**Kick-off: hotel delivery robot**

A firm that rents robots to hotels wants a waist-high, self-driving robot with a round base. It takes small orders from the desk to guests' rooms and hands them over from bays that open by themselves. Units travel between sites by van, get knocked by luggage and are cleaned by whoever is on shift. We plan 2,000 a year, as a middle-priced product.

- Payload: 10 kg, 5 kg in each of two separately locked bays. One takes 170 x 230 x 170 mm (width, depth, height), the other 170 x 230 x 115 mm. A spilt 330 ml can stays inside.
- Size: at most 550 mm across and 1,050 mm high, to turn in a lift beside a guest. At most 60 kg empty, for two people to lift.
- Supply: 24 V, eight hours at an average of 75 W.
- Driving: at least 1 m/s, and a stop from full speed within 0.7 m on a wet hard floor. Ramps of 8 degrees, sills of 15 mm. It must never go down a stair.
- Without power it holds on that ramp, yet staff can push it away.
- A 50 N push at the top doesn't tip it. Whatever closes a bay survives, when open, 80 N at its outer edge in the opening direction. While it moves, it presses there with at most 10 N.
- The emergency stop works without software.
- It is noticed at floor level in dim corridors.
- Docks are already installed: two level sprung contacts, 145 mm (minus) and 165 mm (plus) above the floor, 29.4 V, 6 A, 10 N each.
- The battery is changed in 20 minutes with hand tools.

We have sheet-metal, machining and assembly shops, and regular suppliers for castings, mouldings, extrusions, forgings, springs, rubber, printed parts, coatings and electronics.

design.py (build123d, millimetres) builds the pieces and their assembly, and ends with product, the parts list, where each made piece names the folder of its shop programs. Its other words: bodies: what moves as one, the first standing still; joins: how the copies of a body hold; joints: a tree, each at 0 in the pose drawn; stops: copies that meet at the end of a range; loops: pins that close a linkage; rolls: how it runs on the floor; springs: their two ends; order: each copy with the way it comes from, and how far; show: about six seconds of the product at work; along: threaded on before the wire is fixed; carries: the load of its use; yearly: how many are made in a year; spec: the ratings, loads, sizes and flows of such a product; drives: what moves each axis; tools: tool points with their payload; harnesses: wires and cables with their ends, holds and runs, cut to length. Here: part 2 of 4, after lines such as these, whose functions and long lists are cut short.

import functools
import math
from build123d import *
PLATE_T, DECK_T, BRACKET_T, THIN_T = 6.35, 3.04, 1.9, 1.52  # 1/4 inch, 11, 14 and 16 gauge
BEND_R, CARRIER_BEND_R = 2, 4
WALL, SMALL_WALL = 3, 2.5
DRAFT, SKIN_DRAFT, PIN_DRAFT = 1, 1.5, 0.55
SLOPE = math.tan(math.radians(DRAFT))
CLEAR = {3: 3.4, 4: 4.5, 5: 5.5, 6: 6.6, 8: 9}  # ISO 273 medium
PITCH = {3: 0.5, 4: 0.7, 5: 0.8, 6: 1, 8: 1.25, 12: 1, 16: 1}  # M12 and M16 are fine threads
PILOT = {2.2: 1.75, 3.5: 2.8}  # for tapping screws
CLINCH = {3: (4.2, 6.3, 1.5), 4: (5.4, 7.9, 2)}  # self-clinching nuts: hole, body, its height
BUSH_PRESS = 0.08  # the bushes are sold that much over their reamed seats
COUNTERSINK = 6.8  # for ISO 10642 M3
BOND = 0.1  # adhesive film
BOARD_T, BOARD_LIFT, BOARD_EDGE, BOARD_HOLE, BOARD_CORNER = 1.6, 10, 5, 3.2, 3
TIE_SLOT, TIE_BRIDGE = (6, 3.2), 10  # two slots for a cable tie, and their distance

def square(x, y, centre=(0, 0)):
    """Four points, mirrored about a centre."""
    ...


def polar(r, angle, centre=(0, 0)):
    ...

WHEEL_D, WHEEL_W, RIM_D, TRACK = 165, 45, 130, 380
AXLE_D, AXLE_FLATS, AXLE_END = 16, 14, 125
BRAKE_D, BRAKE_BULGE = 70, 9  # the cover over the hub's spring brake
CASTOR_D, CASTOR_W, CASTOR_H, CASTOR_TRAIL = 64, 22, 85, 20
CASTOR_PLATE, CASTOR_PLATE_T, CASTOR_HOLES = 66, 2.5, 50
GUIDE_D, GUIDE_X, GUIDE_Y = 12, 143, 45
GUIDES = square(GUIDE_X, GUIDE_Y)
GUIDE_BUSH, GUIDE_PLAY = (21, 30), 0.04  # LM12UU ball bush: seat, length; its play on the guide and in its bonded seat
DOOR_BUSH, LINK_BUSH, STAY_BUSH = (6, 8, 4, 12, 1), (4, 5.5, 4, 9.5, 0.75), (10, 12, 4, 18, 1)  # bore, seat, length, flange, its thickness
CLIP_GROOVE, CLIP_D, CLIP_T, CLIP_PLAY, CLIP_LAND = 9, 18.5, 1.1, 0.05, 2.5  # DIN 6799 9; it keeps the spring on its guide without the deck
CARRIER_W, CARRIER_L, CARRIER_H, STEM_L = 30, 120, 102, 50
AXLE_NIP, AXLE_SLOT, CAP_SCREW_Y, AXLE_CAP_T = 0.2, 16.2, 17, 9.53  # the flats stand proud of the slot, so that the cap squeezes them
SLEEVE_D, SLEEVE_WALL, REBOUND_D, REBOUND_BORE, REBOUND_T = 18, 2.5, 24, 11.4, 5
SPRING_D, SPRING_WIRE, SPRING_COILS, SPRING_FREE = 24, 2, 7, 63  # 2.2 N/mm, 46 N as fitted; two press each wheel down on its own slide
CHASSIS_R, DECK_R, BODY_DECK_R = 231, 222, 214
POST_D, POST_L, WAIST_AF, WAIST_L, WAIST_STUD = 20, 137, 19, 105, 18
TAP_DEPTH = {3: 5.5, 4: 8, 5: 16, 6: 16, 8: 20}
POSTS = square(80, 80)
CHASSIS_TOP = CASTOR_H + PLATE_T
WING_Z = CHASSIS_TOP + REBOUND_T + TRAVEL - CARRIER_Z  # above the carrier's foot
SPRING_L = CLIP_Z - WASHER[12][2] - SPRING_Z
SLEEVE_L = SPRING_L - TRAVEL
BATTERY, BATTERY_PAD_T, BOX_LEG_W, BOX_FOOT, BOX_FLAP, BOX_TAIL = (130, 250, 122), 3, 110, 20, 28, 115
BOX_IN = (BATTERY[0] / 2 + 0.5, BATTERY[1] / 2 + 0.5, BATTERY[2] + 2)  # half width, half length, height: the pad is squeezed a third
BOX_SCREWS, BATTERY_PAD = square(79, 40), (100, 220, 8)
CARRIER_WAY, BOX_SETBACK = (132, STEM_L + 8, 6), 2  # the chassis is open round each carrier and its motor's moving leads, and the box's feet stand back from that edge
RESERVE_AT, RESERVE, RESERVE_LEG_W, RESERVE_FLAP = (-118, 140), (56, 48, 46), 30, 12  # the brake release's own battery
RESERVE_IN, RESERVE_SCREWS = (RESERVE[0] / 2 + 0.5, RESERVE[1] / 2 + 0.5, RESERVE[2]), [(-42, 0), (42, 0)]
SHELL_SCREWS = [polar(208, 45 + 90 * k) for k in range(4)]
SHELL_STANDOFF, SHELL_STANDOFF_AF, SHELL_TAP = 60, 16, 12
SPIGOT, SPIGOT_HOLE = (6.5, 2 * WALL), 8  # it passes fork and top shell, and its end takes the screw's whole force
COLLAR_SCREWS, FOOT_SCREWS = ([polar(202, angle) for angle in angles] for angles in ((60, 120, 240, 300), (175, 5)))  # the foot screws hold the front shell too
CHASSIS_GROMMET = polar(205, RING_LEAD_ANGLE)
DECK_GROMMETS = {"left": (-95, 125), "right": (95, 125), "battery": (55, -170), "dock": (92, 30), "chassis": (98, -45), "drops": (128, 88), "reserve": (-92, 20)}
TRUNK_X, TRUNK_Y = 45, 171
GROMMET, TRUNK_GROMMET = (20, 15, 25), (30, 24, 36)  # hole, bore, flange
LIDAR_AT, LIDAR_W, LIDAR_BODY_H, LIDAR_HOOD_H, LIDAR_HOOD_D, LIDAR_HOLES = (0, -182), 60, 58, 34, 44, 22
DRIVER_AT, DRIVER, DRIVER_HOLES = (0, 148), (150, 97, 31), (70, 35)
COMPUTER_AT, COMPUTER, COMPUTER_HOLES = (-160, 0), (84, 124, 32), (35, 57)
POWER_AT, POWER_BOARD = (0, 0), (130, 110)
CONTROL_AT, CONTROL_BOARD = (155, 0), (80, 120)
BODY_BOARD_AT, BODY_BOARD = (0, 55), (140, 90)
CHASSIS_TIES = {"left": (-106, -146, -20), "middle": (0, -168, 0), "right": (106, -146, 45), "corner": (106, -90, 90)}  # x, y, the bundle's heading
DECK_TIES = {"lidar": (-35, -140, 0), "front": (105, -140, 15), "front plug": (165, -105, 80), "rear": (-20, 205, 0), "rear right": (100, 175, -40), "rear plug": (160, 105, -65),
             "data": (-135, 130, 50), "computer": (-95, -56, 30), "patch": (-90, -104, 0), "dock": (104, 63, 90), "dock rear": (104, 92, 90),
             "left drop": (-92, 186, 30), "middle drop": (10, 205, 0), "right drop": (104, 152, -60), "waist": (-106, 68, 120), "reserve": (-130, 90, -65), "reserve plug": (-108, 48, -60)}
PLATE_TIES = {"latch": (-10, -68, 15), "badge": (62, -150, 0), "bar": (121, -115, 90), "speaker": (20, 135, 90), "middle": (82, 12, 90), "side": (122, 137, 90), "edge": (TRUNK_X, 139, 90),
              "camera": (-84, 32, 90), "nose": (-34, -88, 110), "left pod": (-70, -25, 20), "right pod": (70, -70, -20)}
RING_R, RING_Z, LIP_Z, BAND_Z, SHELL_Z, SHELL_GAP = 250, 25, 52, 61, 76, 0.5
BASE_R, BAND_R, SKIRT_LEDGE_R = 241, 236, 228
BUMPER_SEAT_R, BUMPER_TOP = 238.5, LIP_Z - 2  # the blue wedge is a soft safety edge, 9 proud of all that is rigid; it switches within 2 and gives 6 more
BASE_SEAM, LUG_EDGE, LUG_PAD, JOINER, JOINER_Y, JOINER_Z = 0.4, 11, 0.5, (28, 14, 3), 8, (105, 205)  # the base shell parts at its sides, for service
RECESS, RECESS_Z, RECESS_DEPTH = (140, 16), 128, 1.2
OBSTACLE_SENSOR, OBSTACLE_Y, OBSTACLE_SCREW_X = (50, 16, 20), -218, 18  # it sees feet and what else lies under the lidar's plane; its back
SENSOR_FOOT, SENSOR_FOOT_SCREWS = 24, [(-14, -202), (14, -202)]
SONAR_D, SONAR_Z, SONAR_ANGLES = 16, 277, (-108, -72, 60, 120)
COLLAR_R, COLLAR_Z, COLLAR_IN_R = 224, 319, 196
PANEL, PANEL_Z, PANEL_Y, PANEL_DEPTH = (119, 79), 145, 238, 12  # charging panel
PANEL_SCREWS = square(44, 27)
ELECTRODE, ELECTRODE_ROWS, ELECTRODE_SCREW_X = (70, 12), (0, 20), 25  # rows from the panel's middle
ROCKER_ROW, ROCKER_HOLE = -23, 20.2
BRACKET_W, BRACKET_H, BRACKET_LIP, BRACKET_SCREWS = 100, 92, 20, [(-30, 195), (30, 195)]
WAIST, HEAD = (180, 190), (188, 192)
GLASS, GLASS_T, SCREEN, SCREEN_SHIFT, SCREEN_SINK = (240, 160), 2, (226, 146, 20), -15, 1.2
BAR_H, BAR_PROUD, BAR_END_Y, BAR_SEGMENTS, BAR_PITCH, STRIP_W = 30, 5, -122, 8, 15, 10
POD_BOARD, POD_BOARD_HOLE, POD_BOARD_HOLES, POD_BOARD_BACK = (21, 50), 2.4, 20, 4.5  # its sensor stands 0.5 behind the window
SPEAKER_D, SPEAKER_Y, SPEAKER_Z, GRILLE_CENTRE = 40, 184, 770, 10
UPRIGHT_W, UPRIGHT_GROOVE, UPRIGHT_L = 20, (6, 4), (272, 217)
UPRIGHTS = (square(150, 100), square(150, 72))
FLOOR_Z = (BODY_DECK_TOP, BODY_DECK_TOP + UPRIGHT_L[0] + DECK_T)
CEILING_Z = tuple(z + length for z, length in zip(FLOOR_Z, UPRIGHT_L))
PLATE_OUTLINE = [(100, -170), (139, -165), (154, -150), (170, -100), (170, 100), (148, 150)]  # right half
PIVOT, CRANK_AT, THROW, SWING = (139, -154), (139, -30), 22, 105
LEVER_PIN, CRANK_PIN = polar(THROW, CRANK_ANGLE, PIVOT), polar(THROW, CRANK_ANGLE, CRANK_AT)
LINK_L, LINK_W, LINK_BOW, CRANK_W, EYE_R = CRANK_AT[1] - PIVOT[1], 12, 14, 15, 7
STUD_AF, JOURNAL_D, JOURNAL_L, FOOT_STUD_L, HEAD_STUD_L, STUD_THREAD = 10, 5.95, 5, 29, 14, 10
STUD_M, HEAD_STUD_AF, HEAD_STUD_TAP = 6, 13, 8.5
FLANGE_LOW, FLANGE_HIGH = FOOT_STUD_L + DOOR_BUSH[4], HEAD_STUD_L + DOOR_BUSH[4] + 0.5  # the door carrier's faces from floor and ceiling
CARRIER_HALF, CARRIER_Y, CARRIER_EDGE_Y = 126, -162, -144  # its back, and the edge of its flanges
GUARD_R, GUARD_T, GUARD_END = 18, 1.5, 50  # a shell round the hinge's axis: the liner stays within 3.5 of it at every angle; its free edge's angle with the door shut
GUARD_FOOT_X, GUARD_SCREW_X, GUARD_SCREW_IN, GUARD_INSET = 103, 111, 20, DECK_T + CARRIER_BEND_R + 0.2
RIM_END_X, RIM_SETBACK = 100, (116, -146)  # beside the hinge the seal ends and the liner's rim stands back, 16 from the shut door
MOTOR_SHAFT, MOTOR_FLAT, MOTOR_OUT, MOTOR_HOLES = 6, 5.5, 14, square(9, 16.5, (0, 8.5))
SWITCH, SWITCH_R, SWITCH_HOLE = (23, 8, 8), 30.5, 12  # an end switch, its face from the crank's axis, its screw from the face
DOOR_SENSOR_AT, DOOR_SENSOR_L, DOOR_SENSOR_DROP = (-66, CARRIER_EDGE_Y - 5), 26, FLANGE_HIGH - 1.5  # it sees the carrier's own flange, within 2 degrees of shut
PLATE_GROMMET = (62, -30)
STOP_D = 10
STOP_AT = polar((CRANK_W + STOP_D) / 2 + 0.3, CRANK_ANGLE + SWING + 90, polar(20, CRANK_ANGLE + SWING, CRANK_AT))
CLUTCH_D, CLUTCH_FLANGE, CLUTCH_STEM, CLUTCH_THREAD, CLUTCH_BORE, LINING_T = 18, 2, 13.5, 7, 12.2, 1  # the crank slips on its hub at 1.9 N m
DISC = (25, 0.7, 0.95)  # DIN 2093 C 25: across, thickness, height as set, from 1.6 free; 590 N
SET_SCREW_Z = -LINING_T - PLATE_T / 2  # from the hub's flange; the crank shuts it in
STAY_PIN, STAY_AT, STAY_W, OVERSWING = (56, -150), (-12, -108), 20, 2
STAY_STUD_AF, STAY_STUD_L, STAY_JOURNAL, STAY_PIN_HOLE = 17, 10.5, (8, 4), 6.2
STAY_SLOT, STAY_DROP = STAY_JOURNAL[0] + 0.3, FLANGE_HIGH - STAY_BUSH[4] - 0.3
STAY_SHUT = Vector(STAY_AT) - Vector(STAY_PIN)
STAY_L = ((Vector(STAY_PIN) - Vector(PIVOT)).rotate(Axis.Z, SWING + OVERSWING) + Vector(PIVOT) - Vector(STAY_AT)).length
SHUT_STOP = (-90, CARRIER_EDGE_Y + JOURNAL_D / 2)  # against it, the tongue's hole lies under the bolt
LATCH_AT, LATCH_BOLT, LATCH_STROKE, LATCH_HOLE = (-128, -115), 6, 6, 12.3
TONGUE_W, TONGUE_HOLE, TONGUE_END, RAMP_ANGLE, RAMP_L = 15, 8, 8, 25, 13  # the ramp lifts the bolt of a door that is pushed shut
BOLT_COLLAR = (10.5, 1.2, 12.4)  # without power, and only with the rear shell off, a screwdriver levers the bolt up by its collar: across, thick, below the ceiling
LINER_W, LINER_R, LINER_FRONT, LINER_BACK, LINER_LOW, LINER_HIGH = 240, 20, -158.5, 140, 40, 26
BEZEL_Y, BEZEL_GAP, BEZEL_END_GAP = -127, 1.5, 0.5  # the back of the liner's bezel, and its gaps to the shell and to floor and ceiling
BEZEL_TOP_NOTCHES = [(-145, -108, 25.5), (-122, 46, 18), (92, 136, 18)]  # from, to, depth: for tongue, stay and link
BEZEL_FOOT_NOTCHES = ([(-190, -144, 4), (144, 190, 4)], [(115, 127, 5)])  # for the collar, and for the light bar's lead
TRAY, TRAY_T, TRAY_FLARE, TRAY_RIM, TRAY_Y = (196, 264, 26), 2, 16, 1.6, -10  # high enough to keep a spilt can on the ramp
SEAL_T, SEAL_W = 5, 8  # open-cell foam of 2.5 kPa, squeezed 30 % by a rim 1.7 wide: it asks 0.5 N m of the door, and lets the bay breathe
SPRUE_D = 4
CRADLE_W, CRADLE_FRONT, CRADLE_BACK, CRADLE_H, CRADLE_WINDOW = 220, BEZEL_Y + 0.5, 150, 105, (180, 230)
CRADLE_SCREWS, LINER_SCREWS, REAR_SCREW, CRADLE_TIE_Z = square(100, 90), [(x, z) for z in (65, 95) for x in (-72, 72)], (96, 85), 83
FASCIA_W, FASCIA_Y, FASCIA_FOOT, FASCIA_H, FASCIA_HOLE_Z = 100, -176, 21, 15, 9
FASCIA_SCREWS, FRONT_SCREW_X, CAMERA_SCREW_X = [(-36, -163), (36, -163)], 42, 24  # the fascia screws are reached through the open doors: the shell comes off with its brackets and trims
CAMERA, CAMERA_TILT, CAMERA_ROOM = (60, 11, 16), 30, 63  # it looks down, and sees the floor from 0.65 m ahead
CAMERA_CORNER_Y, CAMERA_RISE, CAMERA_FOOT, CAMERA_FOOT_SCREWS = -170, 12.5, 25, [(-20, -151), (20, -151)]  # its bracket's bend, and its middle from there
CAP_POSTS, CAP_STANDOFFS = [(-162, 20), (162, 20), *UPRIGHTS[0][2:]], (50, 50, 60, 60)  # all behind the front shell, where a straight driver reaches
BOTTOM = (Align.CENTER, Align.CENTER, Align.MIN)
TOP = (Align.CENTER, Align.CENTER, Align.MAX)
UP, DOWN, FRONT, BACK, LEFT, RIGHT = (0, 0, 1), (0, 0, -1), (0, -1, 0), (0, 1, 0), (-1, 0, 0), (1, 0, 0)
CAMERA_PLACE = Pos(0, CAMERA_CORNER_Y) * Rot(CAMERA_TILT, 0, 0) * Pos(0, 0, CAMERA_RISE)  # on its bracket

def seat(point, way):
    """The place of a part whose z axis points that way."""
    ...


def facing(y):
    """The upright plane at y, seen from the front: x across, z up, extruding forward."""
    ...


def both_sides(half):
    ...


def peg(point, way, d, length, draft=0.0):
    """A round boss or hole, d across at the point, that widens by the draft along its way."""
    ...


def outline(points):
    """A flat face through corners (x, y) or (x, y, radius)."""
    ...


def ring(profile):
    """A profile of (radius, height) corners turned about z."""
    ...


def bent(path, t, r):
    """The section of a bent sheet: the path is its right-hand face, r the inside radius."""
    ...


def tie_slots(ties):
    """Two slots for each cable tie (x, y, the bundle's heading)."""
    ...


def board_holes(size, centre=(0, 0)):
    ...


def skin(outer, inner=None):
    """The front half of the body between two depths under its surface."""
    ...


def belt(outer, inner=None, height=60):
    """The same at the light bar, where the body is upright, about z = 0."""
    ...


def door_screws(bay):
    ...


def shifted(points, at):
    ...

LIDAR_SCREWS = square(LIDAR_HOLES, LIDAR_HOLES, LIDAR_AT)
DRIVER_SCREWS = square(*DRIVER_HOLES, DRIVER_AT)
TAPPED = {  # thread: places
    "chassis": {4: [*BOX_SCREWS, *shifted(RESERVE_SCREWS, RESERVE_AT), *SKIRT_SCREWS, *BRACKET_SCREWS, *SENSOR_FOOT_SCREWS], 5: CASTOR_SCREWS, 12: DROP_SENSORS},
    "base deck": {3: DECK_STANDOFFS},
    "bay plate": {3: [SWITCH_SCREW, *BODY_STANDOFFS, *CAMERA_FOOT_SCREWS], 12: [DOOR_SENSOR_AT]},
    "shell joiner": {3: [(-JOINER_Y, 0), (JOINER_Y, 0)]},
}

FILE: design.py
def plate(shape, t, holes, tapped, ties=()):
    """A flat plate with plain holes and threads, each {diameter: places}, and slots for cable ties."""
    with BuildPart() as part:
        with BuildSketch():
            add(shape)
            for d, places in [*holes.items(), *tapped.items()]:
                with Locations(*places):
                    Circle(d / 2, mode=Mode.SUBTRACT)
            if ties:
                with Locations(*tie_slots(ties)):
                    SlotOverall(max(TIE_SLOT[0], t + 3), max(TIE_SLOT[1], 0.8 * t), mode=Mode.SUBTRACT)
        extrude(amount=t)
    return part.part


def make_chassis_plate():
    with BuildSketch() as shape:
        Circle(CHASSIS_R)
        for s in (-1, 1):
            with Locations((s * (TRACK / 2 - WHEEL_W / 2 - 4.5 + 50), 0)):
                RectangleRounded(100, WHEEL_D + 12, 6, mode=Mode.SUBTRACT)
            with Locations((s * GUIDE_X, 0)):
                RectangleRounded(*CARRIER_WAY, mode=Mode.SUBTRACT)
    return plate(shape.sketch, PLATE_T, {CLEAR[6]: GUIDES, CLEAR[8]: POSTS, GROMMET[0]: [CHASSIS_GROMMET]}, TAPPED["chassis"], CHASSIS_TIES.values())


def make_base_deck():
    holes = {CLEAR[3]: LIDAR_SCREWS, CLEAR[4]: SHELL_SCREWS, CLINCH[4][0]: DRIVER_SCREWS, CLEAR[6]: GUIDES, CLEAR[8]: POSTS, GROMMET[0]: DECK_GROMMETS.values()}
    return plate(Circle(DECK_R), DECK_T, holes, TAPPED["base deck"], DECK_TIES.values())


def make_body_deck():
    holes = {CLEAR[STUD_M]: [PIVOT], CLINCH[4][0]: [*COLLAR_SCREWS, *FOOT_SCREWS, *CRADLE_SCREWS], CLEAR[5]: UPRIGHTS[0], CLEAR[8]: POSTS, TRUNK_GROMMET[0]: [(-TRUNK_X, TRUNK_Y)]}
    return plate(Circle(BODY_DECK_R), DECK_T, holes, {})


def pillar(d, length, tapped, hexagon=False, stud=None, journal=(0, 0, 0), deep=None):
    """A turned pillar on z = 0. tapped: (thread, ends), -1 the foot and 1 the head, that deep; stud: (thread, length) under the foot; journal: (end, diameter, length)."""
    (thread, ends), (journal_end, journal_d, journal_l) = tapped, journal
    with BuildPart() as part:
        with BuildSketch():
            RegularPolygon(d / 2, 6, major_radius=False) if hexagon else Circle(d / 2)
        extrude(amount=length)
        if not hexagon:
            chamfer(part.edges().filter_by(GeomType.CIRCLE), 0.5)
        if stud:
            Cylinder(stud[0] / 2, stud[1], align=TOP)
            chamfer(part.faces().sort_by(Axis.Z)[0].edges(), 0.6 * PITCH[stud[0]])
        if journal_end:
            add(peg((0, 0, length * (journal_end > 0)), (0, 0, journal_end), journal_d, journal_l))
            chamfer(part.faces().sort_by(Axis.Z)[-(journal_end > 0)].edges(), lead_in(journal_end in ends))
        for end in ends:
            with Locations(seat((0, 0, length * (end > 0) + end * journal_l * (end == journal_end)), (0, 0, end))):
                Cylinder(thread / 2, deep or TAP_DEPTH[thread], align=TOP, mode=Mode.SUBTRACT)
                Cylinder(tap_drill(thread) / 2, drill_depth(thread, deep), align=TOP, mode=Mode.SUBTRACT)
    return part.part


def lead_in(tapped):
    """A journal's chamfer; a tapped one keeps its end for the washer."""
    return 0.3 if tapped else 0.5


def tap_drill(thread):
    return round(thread - PITCH[thread] + 0.01, 1)


def drill_depth(thread, deep=None):
    return (deep or TAP_DEPTH[thread]) + 3 * PITCH[thread]


def make_base_post():
    return pillar(POST_D, POST_L, (8, (-1, 1)))


def make_waist_post():
    return pillar(WAIST_AF, WAIST_L, (8, (1,)), hexagon=True, stud=(8, WAIST_STUD))


def make_shell_standoff():
    return pillar(SHELL_STANDOFF_AF, SHELL_STANDOFF, (4, (-1, 1)), hexagon=True, journal=(1, *SPIGOT), deep=SHELL_TAP)


def make_guide():
    shaft, top = pillar(GUIDE_D, POST_L, (6, (-1, 1))), POST_L - CLIP_LAND
    with BuildPart() as part:
        add(shaft)
        with BuildSketch(Plane.XY.offset(top)):
            Circle(GUIDE_D)
            Circle(CLIP_GROOVE / 2, mode=Mode.SUBTRACT)
        extrude(amount=-CLIP_T - CLIP_PLAY, mode=Mode.SUBTRACT)
    return part.part


def make_wheel_carrier():
    with BuildPart() as part:
        Box(CARRIER_W, STEM_L, CARRIER_H, align=BOTTOM)
        with Locations((0, 0, WING_Z)):
            Box(CARRIER_W, CARRIER_L, CARRIER_H - WING_Z, align=BOTTOM)
        Box(CARRIER_W, AXLE_SLOT, AXLE_FLATS - AXLE_NIP, align=BOTTOM, mode=Mode.SUBTRACT)
        with Locations((0, -GUIDE_Y), (0, GUIDE_Y)):
            Hole(GUIDE_BUSH[0] / 2)
        chamfer(part.edges().filter_by(GeomType.CIRCLE), 0.5)
        with Locations((0, -CAP_SCREW_Y), (0, CAP_SCREW_Y)):
            Cylinder(6 / 2, TAP_DEPTH[6], align=BOTTOM, mode=Mode.SUBTRACT)
            Cylinder(tap_drill(6) / 2, drill_depth(6), align=BOTTOM, mode=Mode.SUBTRACT)
    return part.part


def make_axle_cap():
    return plate(RectangleRounded(CARRIER_W, STEM_L + 2, 3), AXLE_CAP_T, {CLEAR[6]: [(0, -CAP_SCREW_Y), (0, CAP_SCREW_Y)]}, {})


def tube(outer, inner, length):
    with BuildPart() as part:
        with BuildSketch():
            Circle(outer / 2)
            Circle(inner / 2, mode=Mode.SUBTRACT)
        extrude(amount=length)
    return part.part


def make_spring():
    return tube(SPRING_D, SPRING_D - 2 * SPRING_WIRE, SPRING_L)


def make_bump_sleeve():
    return tube(SLEEVE_D, SLEEVE_D - 2 * SLEEVE_WALL, SLEEVE_L)


def make_rebound_ring():
    return tube(REBOUND_D, REBOUND_BORE, REBOUND_T)


def pack_box(inside, width, flap, screws, tail=None):
    """Two legs with feet, and a flap at each end; with a tail, the back is open."""
    x, y, h = inside
    with BuildPart() as part:
        with BuildSketch(Plane.XZ):
            add(bent([(-x - THIN_T - BOX_FOOT, 0), (-x, 0), (-x, h), (x, h), (x, 0), (x + THIN_T + BOX_FOOT, 0)], THIN_T, BEND_R))
        extrude(amount=width / 2, both=True)
        with BuildSketch(Plane.YZ):
            add(bent([(-y, h - flap), (-y, h), *([(tail, h)] if tail else [(y, h), (y, h - flap)])], THIN_T, BEND_R))
        extrude(amount=width / 2, both=True)
        with Locations(*screws):
            Hole(CLEAR[5] / 2)
    return part.part


def make_battery_box():
    """The pack slides in from the back; the feet are notched for the motor leads."""
    box = pack_box(BOX_IN, BOX_LEG_W, BOX_FLAP, BOX_SCREWS, BOX_TAIL)
    with BuildPart() as part:
        add(box)
        with BuildSketch():
            with GridLocations(2 * (GUIDE_X - BOX_SETBACK), 0, 2, 1):
                RectangleRounded(*CARRIER_WAY)
        extrude(amount=THIN_T, mode=Mode.SUBTRACT)
    return part.part


def make_reserve_box():
    return pack_box(RESERVE_IN, RESERVE_LEG_W, RESERVE_FLAP, RESERVE_SCREWS)


def make_sensor_bracket():
    middle = RECESS_Z - CHASSIS_TOP
    with BuildPart() as part:
        with BuildSketch(Plane.YZ):
            add(bent([(OBSTACLE_Y, middle + OBSTACLE_SENSOR[2] / 2), (OBSTACLE_Y, 0), (OBSTACLE_Y + SENSOR_FOOT, 0)], BRACKET_T, BEND_R))
        extrude(amount=OBSTACLE_SENSOR[0] / 2, both=True)
        with Locations(*SENSOR_FOOT_SCREWS):
            Hole(CLEAR[4] / 2)
        with BuildSketch(facing(OBSTACLE_Y + BRACKET_T)):
            with Locations((0, middle)):
                RectangleRounded(16, 11, 2)  # way for the plug
                with GridLocations(2 * OBSTACLE_SCREW_X, 0, 2, 1):
                    Circle(CLEAR[3] / 2)
        extrude(amount=BRACKET_T, mode=Mode.SUBTRACT)
    return part.part


def make_shell_joiner():
    return plate(RectangleRounded(*JOINER), DECK_T, {}, TAPPED["shell joiner"])


def make_battery_pad():
    return plate(RectangleRounded(*BATTERY_PAD), BATTERY_PAD_T, {}, {})


BRACKET_WINDOW = (70, 64)


def make_charging_bracket():
    """Its lip keeps the battery in its box."""
    back = PANEL_Y - PANEL_DEPTH
    with BuildPart() as part:
        with BuildSketch(Plane.YZ):
            add(bent([(BOX_IN[1], BRACKET_LIP), (BOX_IN[1], 0), (back, 0), (back, BRACKET_H)], BRACKET_T, BEND_R))
        extrude(amount=BRACKET_W / 2, both=True)
        with Locations(*BRACKET_SCREWS):
            Hole(CLEAR[5] / 2)
        with BuildSketch(facing(back)):
            with Locations((0, PANEL_Z - CHASSIS_TOP)):
                with Locations(*PANEL_SCREWS):
                    Circle(CLINCH[4][0] / 2)
                with Locations((0, -4)):
                    RectangleRounded(*BRACKET_WINDOW, 5)
        extrude(amount=BRACKET_T, mode=Mode.SUBTRACT)
    return part.part


def make_electrode():
    with BuildPart() as part:
        with BuildSketch():
            SlotOverall(*ELECTRODE)
        extrude(amount=DECK_T)
        with Locations((-ELECTRODE_SCREW_X, 0, DECK_T), (ELECTRODE_SCREW_X, 0, DECK_T)):
            CounterSinkHole(CLEAR[3] / 2, COUNTERSINK / 2, counter_sink_angle=90)
    return part.part


# ======== Bays and door drives
def upright_section():
    half, (w, deep) = UPRIGHT_W / 2, UPRIGHT_GROOVE
    side = [(half, 1 - half), (half, -w / 2), (half - deep, -w / 2 + 1), (half - deep, w / 2 - 1), (half, w / 2), (half, half - 1)]
    return [p for turn in (lambda x, y: (x, y), lambda x, y: (-y, x), lambda x, y: (-x, -y), lambda x, y: (y, -x)) for p in (turn(*q) for q in side)]


def upright(length):
    with BuildPart() as part:
        with BuildSketch():
            Polygon(*upright_section(), align=None)
        extrude(amount=length)
        with Locations(seat((0, 0, 0), DOWN), seat((0, 0, length), UP)):
            Cylinder(5 / 2, TAP_DEPTH[5], align=TOP, mode=Mode.SUBTRACT)
            Cylinder(tap_drill(5) / 2, drill_depth(5), align=TOP, mode=Mode.SUBTRACT)
    return part.part


def make_lower_upright():
    return upright(UPRIGHT_L[0])


def make_upper_upright():
    return upright(UPRIGHT_L[1])


def make_bay_plate():
    """The ceiling of either bay."""
    holes = {CLEAR[3]: shifted(MOTOR_HOLES, CRANK_AT), CLEAR[4]: [STOP_AT, *CAP_POSTS[:2]], CLEAR[STUD_M]: [PIVOT, SHUT_STOP, STAY_AT], CLINCH[4][0]: [*CRADLE_SCREWS, *FASCIA_SCREWS],
             CLEAR[5]: [*UPRIGHTS[0], *UPRIGHTS[1]], 11: [CRANK_AT], LATCH_HOLE: [LATCH_AT], GROMMET[0]: [PLATE_GROMMET]}
    return plate(outline([(*p, 12) for p in both_sides(PLATE_OUTLINE)]), DECK_T, holes, TAPPED["bay plate"], PLATE_TIES.values())


CRADLE_REST = LINER_LOW + (CRADLE_FRONT - LINER_FRONT) * SLOPE


def make_cradle():
    back = CRADLE_BACK + BRACKET_T
    with BuildPart() as part:
        with BuildSketch(Plane.YZ):
            add(bent([(CRADLE_FRONT, CRADLE_REST), (CRADLE_FRONT, 0), (back, 0), (back, CRADLE_H)], BRACKET_T, BEND_R))
        extrude(amount=CRADLE_W / 2, both=True)
        with BuildSketch():
            RectangleRounded(*CRADLE_WINDOW, 10)
            with Locations(*CRADLE_SCREWS):
                Circle(CLEAR[4] / 2)
        extrude(amount=BRACKET_T, mode=Mode.SUBTRACT)
        with BuildSketch(facing(back)):
            with Locations(*LINER_SCREWS):
                Circle(CLEAR[4] / 2)
            with Locations(REAR_SCREW, (-REAR_SCREW[0], REAR_SCREW[1])):
                Circle(CLINCH[4][0] / 2)
            with Locations(*tie_slots([(s * TRUNK_X, CRADLE_TIE_Z, 90) for s in (-1, 1)])):
                SlotOverall(*TIE_SLOT)
        extrude(amount=BRACKET_T, mode=Mode.SUBTRACT)
    return part.part


def make_fascia_bracket():
    with BuildPart() as part:
        with BuildSketch(Plane.YZ):
            add(bent([(FASCIA_Y, FASCIA_H), (FASCIA_Y, -BRACKET_T), (FASCIA_Y + FASCIA_FOOT, -BRACKET_T)], BRACKET_T, BEND_R))
        extrude(amount=FASCIA_W / 2, both=True)
        with Locations(*FASCIA_SCREWS):
            Hole(CLEAR[4] / 2)
        with BuildSketch(facing(FASCIA_Y + BRACKET_T)):
            with Locations((0, FASCIA_HOLE_Z)), GridLocations(2 * FRONT_SCREW_X, 0, 2, 1):
                Circle(CLINCH[3][0] / 2)
        extrude(amount=BRACKET_T, mode=Mode.SUBTRACT)
        with BuildSketch():  # way for the camera, and for the light bar's lead
            with Locations((0, FASCIA_Y)):
                RectangleRounded(CAMERA_ROOM, 13, 1.5)
        extrude(amount=FASCIA_H, both=True, mode=Mode.SUBTRACT)
    return part.part


def make_camera_bracket():
    corner, back = (CAMERA_CORNER_Y, 0), Plane(CAMERA_PLACE * Plane.XZ.location)
    with BuildPart() as part:
        with BuildSketch(Plane.YZ):
            add(bent([polar(CAMERA_RISE + 6, 90 + CAMERA_TILT, corner), corner, (CAMERA_CORNER_Y + CAMERA_FOOT, 0)], BRACKET_T, BEND_R))
        extrude(amount=CAMERA[0] / 2, both=True)
        with Locations(*CAMERA_FOOT_SCREWS):
            Hole(CLEAR[3] / 2)
        with BuildSketch(back):
            with GridLocations(2 * CAMERA_SCREW_X, 0, 2, 1):
                Circle(CLEAR[3] / 2)
            with Locations((0, 6)):  # way for the plug
                RectangleRounded(18, 21, 2)
        extrude(amount=-BRACKET_T, mode=Mode.SUBTRACT)
    return part.part


def mouth(bay):
    """The height of a liner's mouth, and its middle above the bay's floor."""
    height = UPRIGHT_L[bay] - LINER_LOW - LINER_HIGH
    return height, LINER_LOW + height / 2


def bin_body(bay, depth):
    """A liner at that depth under its outside."""
    height, middle = mouth(bay)
    with BuildPart() as body:
        with BuildSketch(facing(LINER_FRONT - depth)):
            with Locations((0, middle)):
                RectangleRounded(LINER_W - 2 * depth, height - 2 * depth, LINER_R - depth)
        extrude(amount=LINER_FRONT - LINER_BACK, taper=DRAFT)
        fillet(body.faces().sort_by(Axis.Y)[-1].edges(), 8 - depth)
    return body.part


def bezel(bay):
    """The wall that shuts the body off round a liner."""
    with BuildPart() as blank:
        with BuildSketch(facing(BEZEL_Y)):
            with Locations((0, UPRIGHT_L[bay] / 2)):
                Rectangle(2 * COLLAR_R, UPRIGHT_L[bay] - 2 * BEZEL_END_GAP)
            for z, notches in ((0, BEZEL_FOOT_NOTCHES[bay]), (UPRIGHT_L[bay], BEZEL_TOP_NOTCHES)):
                for x0, x1, depth in notches:
                    with Locations(((x0 + x1) / 2, z)):
                        RectangleRounded(x1 - x0, 2 * depth, 2, mode=Mode.SUBTRACT)
        extrude(amount=SMALL_WALL)
        add(skin(WALL + BEZEL_GAP).translate((0, 0, -FLOOR_Z[bay])), mode=Mode.INTERSECT)
    return blank.part

def liner(bay):
    """Before its bezel the wall thins toward the mouth."""
    (height, middle), less = mouth(bay), (BEZEL_Y - LINER_FRONT) * SLOPE
    with BuildPart() as part:
        add(bin_body(bay, 0))
        split(bisect_by=facing(BEZEL_Y), keep=Keep.BOTTOM)
        add(bezel(bay))
        with BuildSketch(facing(BEZEL_Y - SMALL_WALL)):
            with Locations((0, middle)):
                RectangleRounded(LINER_W - 2 * less, height - 2 * less, LINER_R - less)
        extrude(amount=BEZEL_Y - SMALL_WALL - LINER_FRONT, taper=PIN_DRAFT)
        add(bin_body(bay, SMALL_WALL), mode=Mode.SUBTRACT)
        with BuildSketch():  # room for a finger beside the hinge
            add(outline([(RIM_END_X, LINER_FRONT), RIM_SETBACK, (CARRIER_HALF, RIM_SETBACK[1]), (CARRIER_HALF, CARRIER_Y), (RIM_END_X, CARRIER_Y)]))
        extrude(amount=UPRIGHT_L[bay], mode=Mode.SUBTRACT)
        for x, z in LINER_SCREWS:
            add(peg((x, CRADLE_BACK, z), FRONT, 7, CRADLE_BACK - LINER_BACK + 1, DRAFT))
            add(peg((x, CRADLE_BACK, z), FRONT, PILOT[3.5], CRADLE_BACK - LINER_BACK), mode=Mode.SUBTRACT)
        add(peg((0, LINER_BACK - 0.5, middle), BACK, SPRUE_D, CRADLE_BACK - LINER_BACK + 0.5, -DRAFT))  # the sprue's stub stays on its back
    return part.part


def make_lower_liner():
    return liner(0)


def make_upper_liner():
    return liner(1)


def tray_body(depth):
    """The spill tray at that depth under its outside."""
    less = depth * math.tan(math.radians(45 - TRAY_FLARE / 2))
    with BuildPart() as body:
        with BuildSketch(Plane.XY.offset(depth)):
            RectangleRounded(TRAY[0] - 2 * less, TRAY[1] - 2 * less, 12 - less)
        extrude(amount=TRAY[2] - depth, taper=-TRAY_FLARE)
        fillet(body.faces().sort_by(Axis.Z)[0].edges(), 5 - depth)
    return body.part


def make_spill_tray():
    with BuildPart() as part:
        add(tray_body(0))
        split(bisect_by=Plane.XY.offset(TRAY[2] - TRAY_RIM), keep=Keep.BOTTOM)
        extrude(part.faces().sort_by(Axis.Z)[-1], amount=TRAY_RIM, taper=-DRAFT)
        add(tray_body(TRAY_T), mode=Mode.SUBTRACT)
    return part.part


def seal_corners(bay):
    """Round three sides of the mouth."""
    over, edges = (SEAL_W - SMALL_WALL) / 2, []
    for more, s in ((over, 1), (over - SEAL_W, -1)):
        x, y = -LINER_W / 2 - more, s * (mouth(bay)[0] / 2 + more)
        edges += [(RIM_END_X, y, 2), (x, y, LINER_R + more), (x, -y, LINER_R + more), (RIM_END_X, -y, 2)]
    return edges


def seal(bay):
    return plate(outline(seal_corners(bay)), SEAL_T, {}, {})


def make_lower_seal():
    return seal(0)


def make_upper_seal():
    return seal(1)


def door_carrier(bay):
    """A channel behind the door's skin; its flanges have the hinge eyes, the upper one also the lever, the stay's ear and the latch tongue."""
    z0, z1, front = FLOOR_Z[bay] + FLANGE_LOW, CEILING_Z[bay] - FLANGE_HIGH, CARRIER_Y - DECK_T
    root, (px, py), (lx, ly), (tx, ty) = CARRIER_Y + CARRIER_BEND_R + 1, PIVOT, LEVER_PIN, LATCH_AT
    eye = [(CARRIER_HALF, root), (px - EYE_R, root), (px - EYE_R + 3, py - EYE_R, 3), (px + EYE_R, py - EYE_R, EYE_R - 0.5), (px + EYE_R, CARRIER_EDGE_Y, EYE_R), (CARRIER_HALF, CARRIER_EDGE_Y)]
    lever = [(lx - 16, CARRIER_EDGE_Y), (lx + 9, CARRIER_EDGE_Y), (lx + 5, ly + 6, 4), (lx - 5, ly + 6, 4)]
    stay_ear = [(STAY_PIN[0] + x, *rest) for x, *rest in both_sides([(16, CARRIER_EDGE_Y), (7, STAY_PIN[1] + STAY_W / 2, 8)])]
    half, knee = TONGUE_W / 2, (ty + TONGUE_END, z1)
    tongue = [(-CARRIER_HALF, root + 4), (16 - CARRIER_HALF, CARRIER_EDGE_Y), (tx + half, ty - 10), (tx + half, ty), (tx - half, ty), (tx - half, CARRIER_EDGE_Y + 4, 6)]
    with BuildPart() as ramp:
        with BuildSketch(Plane.YZ.offset(tx)):
            add(bent([polar(RAMP_L, -RAMP_ANGLE, knee), knee, (ty, z1)], DECK_T, CARRIER_BEND_R))
        extrude(amount=half, both=True)
    with BuildPart() as part:
        with BuildSketch(Plane.YZ):
            add(bent([(CARRIER_EDGE_Y, z1), (front, z1), (front, z0), (CARRIER_EDGE_Y, z0)], DECK_T, CARRIER_BEND_R))
        extrude(amount=CARRIER_HALF, both=True)
        for z, ears in ((z0, [eye]), (z1 - DECK_T, [eye, lever, stay_ear, tongue])):
            with BuildSketch(Plane.XY.offset(z)):
                for ear in ears:
                    add(outline(ear))
            extrude(amount=DECK_T)
        add(ramp.part)
        for at, d in ((PIVOT, DOOR_BUSH[1]), (LEVER_PIN, 3), (LATCH_AT, TONGUE_HOLE)):
            add(peg((*at, z0), UP, d, z1 - z0), mode=Mode.SUBTRACT)
        add(peg((*STAY_PIN, z1), DOWN, STAY_PIN_HOLE, DECK_T), mode=Mode.SUBTRACT)
        with BuildSketch(facing(CARRIER_Y)):
            with Locations(*door_screws(bay)):
                Circle(CLEAR[4] / 2)
            with Locations(*guard_screws(bay)):
                Circle(3 / 2)
        extrude(amount=DECK_T, mode=Mode.SUBTRACT)
    return part.part


def make_lower_door_carrier():
    return door_carrier(0)


def make_upper_door_carrier():
    return door_carrier(1)


def guard_span(bay):
    return FLOOR_Z[bay] + FLANGE_LOW + GUARD_INSET, CEILING_Z[bay] - FLANGE_HIGH - GUARD_INSET


def guard_screws(bay):
    z0, z1 = guard_span(bay)
    return [(GUARD_SCREW_X, z0 + GUARD_SCREW_IN), (GUARD_SCREW_X, z1 - GUARD_SCREW_IN)]


def guard_section():
    """About the hinge's axis; its foot lies on the carrier's back."""
    toe, back = GUARD_FOOT_X - PIVOT[0], CARRIER_Y - PIVOT[1]
    heel, crook = ((-math.sqrt(r**2 - y**2), y) for r, y in ((GUARD_R - GUARD_T, back), (GUARD_R, back + GUARD_T)))
    with BuildSketch() as section:
        with BuildLine():
            Polyline(heel, (toe, back), (toe, back + GUARD_T), crook)
            outer = ThreePointArc(crook, (0, GUARD_R), polar(GUARD_R, GUARD_END))
            inner = ThreePointArc(heel, (0, GUARD_R - GUARD_T), polar(GUARD_R - GUARD_T, GUARD_END))
            Line(outer @ 1, inner @ 1)
        make_face()
        fillet(section.vertices(), 0.5)
    return section.face()


def hinge_guard(bay):
    z0, z1 = guard_span(bay)
    section = guard_section()
    with BuildPart() as part:
        extrude(section, amount=z1 - z0, dir=UP)
        for x, z in guard_screws(bay):
            add(peg((x - PIVOT[0], CARRIER_Y - PIVOT[1], z - z0), BACK, CLEAR[3], GUARD_T), mode=Mode.SUBTRACT)
    return part.part


def make_lower_hinge_guard():
    return hinge_guard(0)


def make_upper_hinge_guard():
    return hinge_guard(1)


def make_foot_stud():
    return pillar(STUD_AF, FOOT_STUD_L, (STUD_M, ()), hexagon=True, stud=(STUD_M, STUD_THREAD), journal=(1, JOURNAL_D, JOURNAL_L))


def make_head_stud():
    """A door's upper pivot, and also its stop when shut."""
    return pillar(HEAD_STUD_AF, HEAD_STUD_L, (STUD_M, (1,)), hexagon=True, journal=(-1, JOURNAL_D, JOURNAL_L), deep=HEAD_STUD_TAP)


def make_crank():
    with BuildSketch() as arm:
        with Locations((THROW / 2, 0)):
            SlotCenterToCenter(THROW, CRANK_W)
        Circle(DISC[0] / 2 + 0.5)
    return plate(arm.sketch, PLATE_T, {CLUTCH_BORE: [(0, 0)]}, {3: [(THROW, 0)]})


SHAFT_BORE_R, SHAFT_BORE_FLAT = MOTOR_SHAFT / 2 + 0.04, MOTOR_FLAT - MOTOR_SHAFT / 2 + 0.04


def make_clutch_hub():
    """Its flange lies on z = 0; the crank turns on the plain part of its stem."""
    with BuildPart() as part:
        Cylinder(CLUTCH_D / 2, CLUTCH_FLANGE, align=BOTTOM)
        Cylinder(12 / 2, CLUTCH_STEM, align=TOP)
        chamfer(part.faces().sort_by(Axis.Z)[0].edges(), 0.6 * PITCH[12])
        with BuildSketch():
            Circle(SHAFT_BORE_R)
            with Locations((-SHAFT_BORE_FLAT, 0)):
                Rectangle(2, MOTOR_SHAFT, align=(Align.MAX, Align.CENTER), mode=Mode.SUBTRACT)
        extrude(amount=CLUTCH_STEM, both=True, mode=Mode.SUBTRACT)
        add(peg((0, 0, SET_SCREW_Z), LEFT, 3, CLUTCH_D), mode=Mode.SUBTRACT)
    return part.part


def make_stay():
    with BuildSketch() as strip:
        with Locations((STAY_L / 2, 0)):
            SlotCenterToCenter(STAY_L, STAY_W)
        first = STAY_SHUT.length - 2
        with Locations(((first + STAY_L) / 2, 0)):
            SlotCenterToCenter(STAY_L - first, STAY_SLOT, mode=Mode.SUBTRACT)
    return plate(strip.sketch, DECK_T, {STAY_BUSH[1]: [(0, 0)]}, {})


def make_stay_stud():
    return pillar(STAY_STUD_AF, STAY_STUD_L, (4, (1,)), hexagon=True, stud=(STUD_M, STUD_THREAD), journal=(1, *STAY_JOURNAL))


def make_link():
    """Bowed, to pass the edge of the open door."""
    return plate(SlotArc(SagittaArc((0, 0), (0, LINK_L), LINK_BOW), LINK_W), DECK_T, {LINK_BUSH[1]: [(0, 0), (0, LINK_L)]}, {})


def board(size):
    return plate(RectangleRounded(*size, BOARD_CORNER), BOARD_T, {BOARD_HOLE: board_holes(size)}, {})


def make_power_board():
    return board(POWER_BOARD)


def make_control_board():
    return board(CONTROL_BOARD)


def make_body_board():
    return board(BODY_BOARD)


def make_pod_board():
    return plate(RectangleRounded(*POD_BOARD, BOARD_CORNER), BOARD_T, {POD_BOARD_HOLE: [(0, -POD_BOARD_HOLES), (0, POD_BOARD_HOLES)]}, {})


# ======== Bought units
PLUG_ROOM = {"XT60": (16, 8.6, 8), "MR30": (14, 6, 6), "JST PHD 2x6": (14.6, 5.6, 5), "JST GH 4": (6.6, 4.6, 3), "JST XH 2": (7.8, 6.1, 5), "JST PH 2": (6.2, 4.9, 4.5),
             "RJ45": (11.9, 6.9, 13), "USB-A": (12.5, 5.1, 12), "USB-C": (8.4, 2.6, 6.5)}  # the mouths of these standard sockets
SONAR_L, STRIP_SOCKET = 16, (7.2, 6, 5.9)
SOCKETS = {  # in each unit's own frame: kind, mouth, way out, row
    "Battery": {"out": ("XT60", (45, -BATTERY[1] / 2, 60), FRONT, RIGHT), "wake": ("JST XH 2", (-30, BATTERY[1] / 2, 30), BACK, RIGHT)},
    "Lidar": {"data": ("RJ45", (-14, LIDAR_W / 2, 22), BACK, RIGHT), "power": ("JST XH 2", (14, LIDAR_W / 2, 22), BACK, RIGHT)},
    "Servo driver": {"left": ("MR30", (-62, -30, DRIVER[2]), UP, BACK), "left sense": ("JST PHD 2x6", (-41, -34, DRIVER[2]), UP, BACK),
                     "right": ("MR30", (62, -30, DRIVER[2]), UP, BACK), "right sense": ("JST PHD 2x6", (41, -34, DRIVER[2]), UP, BACK),
                     "power": ("XT60", (5, -36, DRIVER[2]), UP, RIGHT), "can": ("JST GH 4", (28, -36, DRIVER[2]), UP, RIGHT)},
    "Computer": {"lidar": ("RJ45", (-15, -50, 20), FRONT, RIGHT), "power": ("JST XH 2", (10, -50, 20), FRONT, RIGHT), "can": ("JST GH 4", (24, -50, 20), FRONT, RIGHT),
                 "screen": ("RJ45", (-4, 50, 20), BACK, RIGHT), "camera": ("USB-A", (16, 50, 20), BACK, RIGHT)},
    "Touch panel": {"data": ("RJ45", (-60, SCREEN[1] / 2, -12), BACK, RIGHT), "power": ("JST XH 2", (-10, SCREEN[1] / 2, -14), BACK, RIGHT),
                    "speaker": ("JST PH 2", (15, SCREEN[1] / 2, -14), BACK, RIGHT)},
    "Depth camera": {"data": ("USB-C", (0, 0, 0), BACK, RIGHT)},
    "Ultrasonic sensor": {"bus": ("JST GH 4", (0, 0, -SONAR_L), DOWN, RIGHT)},
    "Obstacle sensor": {"bus": ("JST GH 4", (0, 0, 0), BACK, RIGHT)},
    "Bar light strip": {"power": ("JST PH 2", (0, STRIP_SOCKET[1] - WAIST[1] - 1, 0), BACK, RIGHT)},
}


def socket_rooms(unit):
    rooms = []
    for kind, at, out, row in SOCKETS[unit].values():
        w, h, deep = PLUG_ROOM[kind]
        pins = [peg((x, 0, -0.5), DOWN, 4.2, deep) for x in (-3.6, 3.6) if kind == "XT60"]
        rooms.append(Plane(at, row, out) * (Solid.make_box(w, h, deep, Plane((-w / 2, -h / 2, -deep))) - pins))
    return rooms


def turned(profile, place=Location()):
    with BuildPart() as part:
        add(place * ring(profile))
    return part.part


ALONG_X = Rot(0, 90, 0)


def make_hub_stator():
    """The axle, with two flats at its inner end, the wound core and the brake's magnet."""
    end = AXLE_END - TRACK / 2
    with BuildPart() as part:
        add(ALONG_X * ring([(0, end), (AXLE_D / 2, end), (AXLE_D / 2, -14), (52, -14), (52, 14), (28, 14), (28, 26), (0, 26)]))
        with Locations(*[(GUIDE_X - TRACK / 2 - 2, 0, s * (AXLE_FLATS / 2 + 2)) for s in (-1, 1)]):
            Box(CARRIER_W + 4, AXLE_D, 4, mode=Mode.SUBTRACT)
    return part.part


def make_hub_rotor():
    half, bore = WHEEL_W / 2, AXLE_D / 2 + 0.05
    return turned([(bore, -half - 3), (20, -half - 3), (24, -half + 2), (RIM_D / 2 - 5, -half + 2), (RIM_D / 2 - 4, -half), (RIM_D / 2, -half), (RIM_D / 2, half), (RIM_D / 2 - 4, half),
                   (RIM_D / 2 - 5, half - 2), (BRAKE_D / 2, half - 2), (BRAKE_D / 2 - 2, half + BRAKE_BULGE, 3), (0, half + BRAKE_BULGE), (0, 26.2), (28.5, 26.2), (28.5, 14.2), (52.5, 14.2), (52.5, -14.2), (bore, -14.2)], ALONG_X)


def make_tyre():
    half, r = WHEEL_W / 2, WHEEL_D / 2
    grooves = [p for z in (-8, 8) for p in ((r, z - 1.5), (r - 2, z - 1), (r - 2, z + 1), (r, z + 1.5))]
    return turned([(RIM_D / 2, -half), (r, -half, 9), *grooves, (r, half, 9), (RIM_D / 2, half)], ALONG_X)


CASTOR_AXLE = (0, CASTOR_TRAIL, CASTOR_D / 2 - CASTOR_H)


def make_castor_plate():
    with BuildPart() as part:
        with BuildSketch():
            RectangleRounded(CASTOR_PLATE, CASTOR_PLATE, 7)
            with GridLocations(CASTOR_HOLES, CASTOR_HOLES, 2, 2):
                Circle(3, mode=Mode.SUBTRACT)
        extrude(amount=-CASTOR_PLATE_T)
        add(ring([(0, -1), (17, -1), (21, -6), (5, -6), (5, -12.7), (7, -12.7), (6, -14.5), (0, -14.5)]))  # upper race and king pin
    return part.part


def make_castor_fork():
    inside = CASTOR_W + 4
    with BuildPart() as part:
        with BuildSketch(Plane.YZ):
            add(outline([(-21, -10), (-21, -16), (CASTOR_TRAIL - 4, CASTOR_AXLE[2] - 9, 6), (CASTOR_TRAIL + 11, CASTOR_AXLE[2] - 9, 6), (21, -10)]))
        extrude(amount=inside / 2 + 2.5, both=True)
        with Locations((0, 0, -12.5)):
            Box(inside, 2 * CASTOR_D, CASTOR_H, align=TOP, mode=Mode.SUBTRACT)
        add(ring([(0, -6.2), (21, -6.2), (23, -10), (0, -10)]))  # lower race
        Hole(5.1)
        with Locations(Pos(CASTOR_AXLE) * ALONG_X):
            Cylinder(4, inside + 9)
    return part.part


def make_castor_wheel():
    half, r = CASTOR_W / 2, CASTOR_D / 2
    side = [(4.1, half + 1.8), (9, half + 1.8), (10, half - 4), (r - 10, half - 4), (r - 9, half), (r, half, 4)]
    return turned([*side, *[(p[0], -p[1], *p[2:]) for p in reversed(side)]], Pos(CASTOR_AXLE) * ALONG_X)


def make_battery():
    with BuildPart() as part:
        Box(*BATTERY, align=BOTTOM)
        fillet(part.edges(), 4)
        add(socket_rooms("Battery"), mode=Mode.SUBTRACT)
    return part.part


def make_reserve_battery():
    with BuildPart() as part:
        Box(*RESERVE, align=BOTTOM)
        fillet(part.edges(), 4)
    return part.part


def make_lidar():
    top = LIDAR_BODY_H + LIDAR_HOOD_H
    with BuildPart() as part:
        with BuildSketch():
            RectangleRounded(LIDAR_W, LIDAR_W, 8)
        extrude(amount=LIDAR_BODY_H)
        add(ring([(0, LIDAR_BODY_H), (LIDAR_W / 2 - 0.2, LIDAR_BODY_H), (LIDAR_W / 2 - 0.2, LIDAR_BODY_H + 13), (LIDAR_W / 2 - 2, LIDAR_BODY_H + 14), (LIDAR_HOOD_D / 2, top, 2), (0, top)]))
        with Locations(*square(LIDAR_HOLES, LIDAR_HOLES)):
            Cylinder(3 / 2, 7, align=BOTTOM, mode=Mode.SUBTRACT)
        add(socket_rooms("Lidar"), mode=Mode.SUBTRACT)
    return part.part


def make_servo_driver():
    with BuildPart() as part:
        with BuildSketch():
            RectangleRounded(*DRIVER[:2], 3)
            with Locations(*square(*DRIVER_HOLES)):
                Circle(CLEAR[4] / 2, mode=Mode.SUBTRACT)
        extrude(amount=WALL)
        Box(DRIVER[0] - 18, DRIVER[1], DRIVER[2], align=BOTTOM)
        with Locations((0, 16, DRIVER[2])), GridLocations(8, 0, 14, 1):
            Box(4, 52, 2, mode=Mode.SUBTRACT)
        add(socket_rooms("Servo driver"), mode=Mode.SUBTRACT)
    return part.part


def make_computer():
    with BuildPart() as part:
        with BuildSketch():
            RectangleRounded(*COMPUTER[:2], 3)
            with Locations(*square(*COMPUTER_HOLES)):
                Circle(CLEAR[3] / 2, mode=Mode.SUBTRACT)
        extrude(amount=BOARD_T)
        Box(COMPUTER[0], COMPUTER[1] - 24, COMPUTER[2], align=BOTTOM)
        with Locations((0, 0, COMPUTER[2])), GridLocations(7, 0, 11, 1):  # cooling fins
            Box(2, COMPUTER[1] - 24, 6, align=BOTTOM)
        for s, z in ((-1, 10), (1, 24)):  # Wi-Fi and 4G whips, folded along its side
            add(peg((-COMPUTER[0] / 2, s * 35, z), LEFT, 7, 12))
            add(peg((-COMPUTER[0] / 2 - 12, s * 40, z), (0, -s, 0), 9, 85))
        add(socket_rooms("Computer"), mode=Mode.SUBTRACT)
    return part.part


def make_touch_panel():
    with BuildPart() as part:
        with BuildSketch():
            RectangleRounded(*GLASS, 8)
        extrude(amount=GLASS_T)
        with BuildSketch():
            RectangleRounded(*SCREEN[:2], 4)
        extrude(amount=-SCREEN[2])
        add(socket_rooms("Touch panel"), mode=Mode.SUBTRACT)
    return part.part


def optical_unit(name, size, lenses, screw_x):
    """Its back lies on y = 0, with the socket and two M3 threads."""
    with BuildPart() as part:
        with BuildSketch(facing(0)):
            RectangleRounded(size[0], size[2], 4)
        extrude(amount=size[1])
        for x in lenses:
            add(peg((x, -size[1], 0), BACK, 7, 0.5), mode=Mode.SUBTRACT)
        for s in (-1, 1):
            add(peg((s * screw_x, 0, 0), FRONT, 3, 7), mode=Mode.SUBTRACT)
        add(socket_rooms(name), mode=Mode.SUBTRACT)
    return part.part


def make_depth_camera():
    return optical_unit("Depth camera", CAMERA, (-20, 0, 20), CAMERA_SCREW_X)


def make_obstacle_sensor():
    return optical_unit("Obstacle sensor", OBSTACLE_SENSOR, (-12, 0, 12), OBSTACLE_SCREW_X)


BARB = 0.4  # of what snaps into a panel
DROP_SENSOR_L, DROP_SENSOR_Z = 40, 76


def make_sonar():
    r = SONAR_D / 2
    with BuildPart() as part:
        add(ring([(0, -SONAR_L), (r - 0.3, -SONAR_L), (r, -8), (r + BARB, -WALL - 0.4), (r, -WALL - 0.2), (r, 0), (r + 1.5, 0), (r + 0.5, 0.8), (0, 0.8)]))
        add(socket_rooms("Ultrasonic sensor"), mode=Mode.SUBTRACT)
    return part.part


def make_drop_sensor():
    return turned([(0, 0), (6, 0), (6, DROP_SENSOR_L - 6), (4, DROP_SENSOR_L), (0, DROP_SENSOR_L)])


def make_door_sensor():
    return turned([(0, 0), (6, 0), (6, DOOR_SENSOR_L - 2), (4, DOOR_SENSOR_L), (0, DOOR_SENSOR_L)])


def make_bumper_strip():
    return turned([(BUMPER_SEAT_R - 0.25, RING_Z), (RING_R, RING_Z, 1), (RING_R, RING_Z + 5, 6), (BASE_R + 0.5, BUMPER_TOP), (BUMPER_SEAT_R, BUMPER_TOP)])


def make_rub_strip():
    return turned([(BAND_R, BAND_Z), (BASE_R + 0.5, BAND_Z, 1.5), (BASE_R + 0.5, SHELL_Z, 1.5), (BAND_R - 0.15, SHELL_Z)])


STRIP_R = BASE_R - 2 * WALL - BOND


def make_floor_strip():
    return turned([(STRIP_R - 2, LIP_Z - 2.5), (STRIP_R, LIP_Z - 2.5), (STRIP_R, LIP_Z + 5.5), (STRIP_R - 2, LIP_Z + 5.5)])


def make_bar_strip():
    with BuildPart() as part:
        add(belt(-2, -BOND / 2, STRIP_W))
        split(bisect_by=facing(BAR_END_Y - 4))
        with Locations((0, -WAIST[1] - 1)):
            Box(*STRIP_SOCKET, align=(Align.CENTER, Align.MIN, Align.CENTER))
        add(socket_rooms("Bar light strip"), mode=Mode.SUBTRACT)
    return part.part


MOTOR_BOX, MOTOR_END, MOTOR_CAN = (32, 46, 25), 14.5, (24.4, 31)


def make_door_motor():
    with BuildPart() as part:
        with BuildSketch():
            with Locations((0, MOTOR_BOX[1] / 2 - MOTOR_END)):
                RectangleRounded(*MOTOR_BOX[:2], 3)
        extrude(amount=MOTOR_BOX[2])
        add(peg((0, MOTOR_BOX[1] - MOTOR_END, MOTOR_BOX[2] / 2), BACK, *MOTOR_CAN))
        Cylinder(5, 0.8, align=TOP)
        Hole(MOTOR_SHAFT / 2 + 0.05)
        with Locations(*MOTOR_HOLES):
            Cylinder(3 / 2, 7, align=BOTTOM, mode=Mode.SUBTRACT)
    return part.part


def make_door_motor_shaft():
    with BuildPart() as part:
        add(peg((0, 0, -MOTOR_OUT), UP, MOTOR_SHAFT, MOTOR_OUT + MOTOR_BOX[2]))
        chamfer(part.edges().filter_by(GeomType.CIRCLE), 0.4)
        with Locations((-MOTOR_FLAT, 0, -MOTOR_OUT)):
            Box(MOTOR_SHAFT, MOTOR_SHAFT, 11, align=BOTTOM, mode=Mode.SUBTRACT)
    return part.part


LATCH_D, LATCH_H, LATCH_NOSE = 22, 26, 8


def make_latch_coil():
    r = LATCH_BOLT / 2 + 0.05
    return turned([(r, -LATCH_NOSE), (6, -LATCH_NOSE), (6, 0), (LATCH_D / 2, 0), (LATCH_D / 2, LATCH_H, 1), (0, LATCH_H), (0, 14 + LATCH_STROKE), (4.55, 14 + LATCH_STROKE), (4.55, 2), (r, 2)])


def make_latch_bolt():
    tip, r = -2 * DECK_T - FLANGE_HIGH - 1, LATCH_BOLT / 2
    d, t, drop = BOLT_COLLAR
    collar = [(r, -DECK_T - drop), (d / 2, -DECK_T - drop), (d / 2, t - DECK_T - drop), (r, t - DECK_T - drop)]
    return turned([(0, tip), (r - 0.8, tip), (r, tip + 0.8), *collar, (r, 2), (4.5, 2), (4.5, 14), (0, 14)])


def make_end_switch():
    with BuildPart() as part:
        Box(*SWITCH, align=(Align.MIN, Align.CENTER, Align.MAX))
        with Locations((SWITCH_HOLE, 0)):
            Hole(BOARD_HOLE / 2)
    return part.part


def make_door_buffer():
    return turned([(0, -STOP_D), (STOP_D / 2, -STOP_D, 1), (STOP_D / 2, 0), (2, 0), (2, STUD_THREAD), (0, STUD_THREAD)])


def make_disc_spring():
    d, t, high = DISC
    return turned([(d / 2, 0), (d / 2, t), (CLUTCH_BORE / 2, high), (CLUTCH_BORE / 2, high - t)])


BUTTON_DEEP, STOP_TRAVEL, BUTTON_TRAVEL = 26, 4, 2


def button_body(collar_d, collar_h, travel):
    return turned([(0, -BUTTON_DEEP), (7.5, -BUTTON_DEEP), (7.5, -12), (8, -12), (8, 0), (collar_d / 2, 0), (collar_d / 2, collar_h, 0.8), (5.55, collar_h), (5.55, -4), (6.55, -4),
                   (6.55, -6 - travel), (0, -6 - travel)])


def make_stop_body():
    return button_body(22, 5, STOP_TRAVEL)


def make_stop_head():
    return turned([(0, -6), (6.5, -6), (6.5, -4), (5.5, -4), (5.5, 13), (15, 15), (15, 25, 5), (0, 27)])


def make_button_body():
    return button_body(18, 2, BUTTON_TRAVEL)


def make_button_plunger():
    return turned([(0, -6), (6.5, -6), (6.5, -4), (5.5, -4), (5.5, 2.3), (0, 2.3)])


ROCKER_DEEP = 18


def make_rocker_switch():
    return turned([(0, -ROCKER_DEEP), (ROCKER_HOLE / 2 - 1, -ROCKER_DEEP), (ROCKER_HOLE / 2, -6), (ROCKER_HOLE / 2 + BARB, -SMALL_WALL - 0.3), (ROCKER_HOLE / 2, -SMALL_WALL - 0.1),
                   (ROCKER_HOLE / 2, 0), (11.5, 0), (11, 1.5), (8, 1.5), (7.5, 2.5), (0, 2)])


TAB_L, TAB_W, LUG_T = 16, 6.3, 0.8  # DIN 46244 blade
TAB_EYE, TAB_CRANK = 4, 2.4  # the blade stands off the panel


def make_terminal_tab():
    face = [(-TAB_EYE, 0), (TAB_EYE, 0), (TAB_EYE + TAB_CRANK, -TAB_CRANK), (TAB_L, -TAB_CRANK)]
    with BuildPart() as part:
        with BuildSketch(Plane.XZ):
            with BuildLine():
                Polyline(*face, *[(x, z - LUG_T) for x, z in reversed(face)], close=True)
            make_face()
        extrude(amount=TAB_W / 2, both=True)
        Hole(BOARD_HOLE / 2)
    return part.part


def make_speaker():
    return turned([(0, 8), (10, 8), (10, 4), (SPEAKER_D / 2, 2), (SPEAKER_D / 2, 0), (SPEAKER_D / 2 - 2.5, 0), (5, 2), (0, 1)])


# ======== Standard parts
def bush(bore, outer, length, flange, t):
    r = (outer + BUSH_PRESS) / 2
    return turned([(bore / 2, t), (flange / 2, t), (flange / 2, 0), (r, 0), (r, t - length + 0.5), (r - 0.3, t - length), (bore / 2, t - length)])


def make_guide_bush():
    (d, length), bore = GUIDE_BUSH, (GUIDE_D + GUIDE_PLAY) / 2
    r = (d - GUIDE_PLAY) / 2
    grooves = [p for z in (3.5, length - 4.8) for p in ((r, z), (r - 0.5, z), (r - 0.5, z + 1.3), (r, z + 1.3))]
    return turned([(bore, 0), (r - 0.4, 0), (r, 0.4), *grooves, (r, length - 0.4), (r - 0.4, length), (bore, length)])


def make_spring_clip():
    with BuildPart() as part:
        with BuildSketch():
            Circle(CLIP_D / 2)
            Circle(CLIP_GROOVE / 2, mode=Mode.SUBTRACT)
            add(outline(both_sides([(0.42 * CLIP_GROOVE, 0), (0.42 * CLIP_GROOVE, 3), (CLIP_GROOVE / 2, CLIP_D / 2)])), mode=Mode.SUBTRACT)
        extrude(amount=CLIP_T)
    return part.part


def clinch_nut(thread):
    hole, body, high = CLINCH[thread]
    return turned([(thread / 2, -0.9), (hole / 2, -0.9), (hole / 2, 0), (body / 2, 0), (body / 2, high), (thread / 2, high)])


def grommet(size, t):
    hole, bore, flange = (d / 2 for d in size)
    return turned([(bore, 2, 1), (flange, 2, 1), (flange, 0), (hole, 0), (hole, -t), (hole + 1, -t), (hole - 0.5, -t - 2.5), (bore, -t - 2.5, 1)])


def screw(standard, d, length):
    r, tip = d / 2, min(0.12 * d, 0.6)
    shank = [(0, -length), (r - tip, -length), (r, tip - length)]
    if standard == "ISO4762":
        head, high, key = {5: 8.5, 6: 10, 8: 13}[d] / 2, d, {5: 4, 6: 5, 8: 6}[d]
        top = [(r, 0), (head, 0), (head, 0.9 * d), (0.9 * head, d)]
    elif standard == "ISO7380":
        head, high, key = {3: 5.7, 4: 7.6, 5: 9.5, 6: 10.5}[d] / 2, 0.55 * d, {3: 2, 4: 2.5, 5: 3, 6: 4}[d]
        top = [(r, 0), (head, 0), (head, 0.15 * high), (0.85 * head, 0.5 * high), (0.45 * head, high)]
    elif standard == "ISO10642":
        high, key, top = 0, 2, [(r, r - 1.12 * d), (1.12 * d, 0)]
    elif standard == "ISO4026":
        high, key, top = 0, d / 2, [(r, 0)]
    else:  # pan-head tapping screw
        high, key, top = 0.83 * d, 0.6 * d, [(r, 0), (0.95 * d, 0), (0.95 * d, 0.48 * d), (0.63 * d, 0.83 * d)]
        shank = [(0, -length), (0.1 * d, -length), (r, 0.8 * d - length)]
    with BuildPart() as part:
        add(ring([*shank, *top, (0, high)]))
        with BuildSketch(Plane.XY.offset(high)):
            RegularPolygon(key / 2, 6, major_radius=False)
        extrude(amount=-0.45 * d, mode=Mode.SUBTRACT)
    return part.part
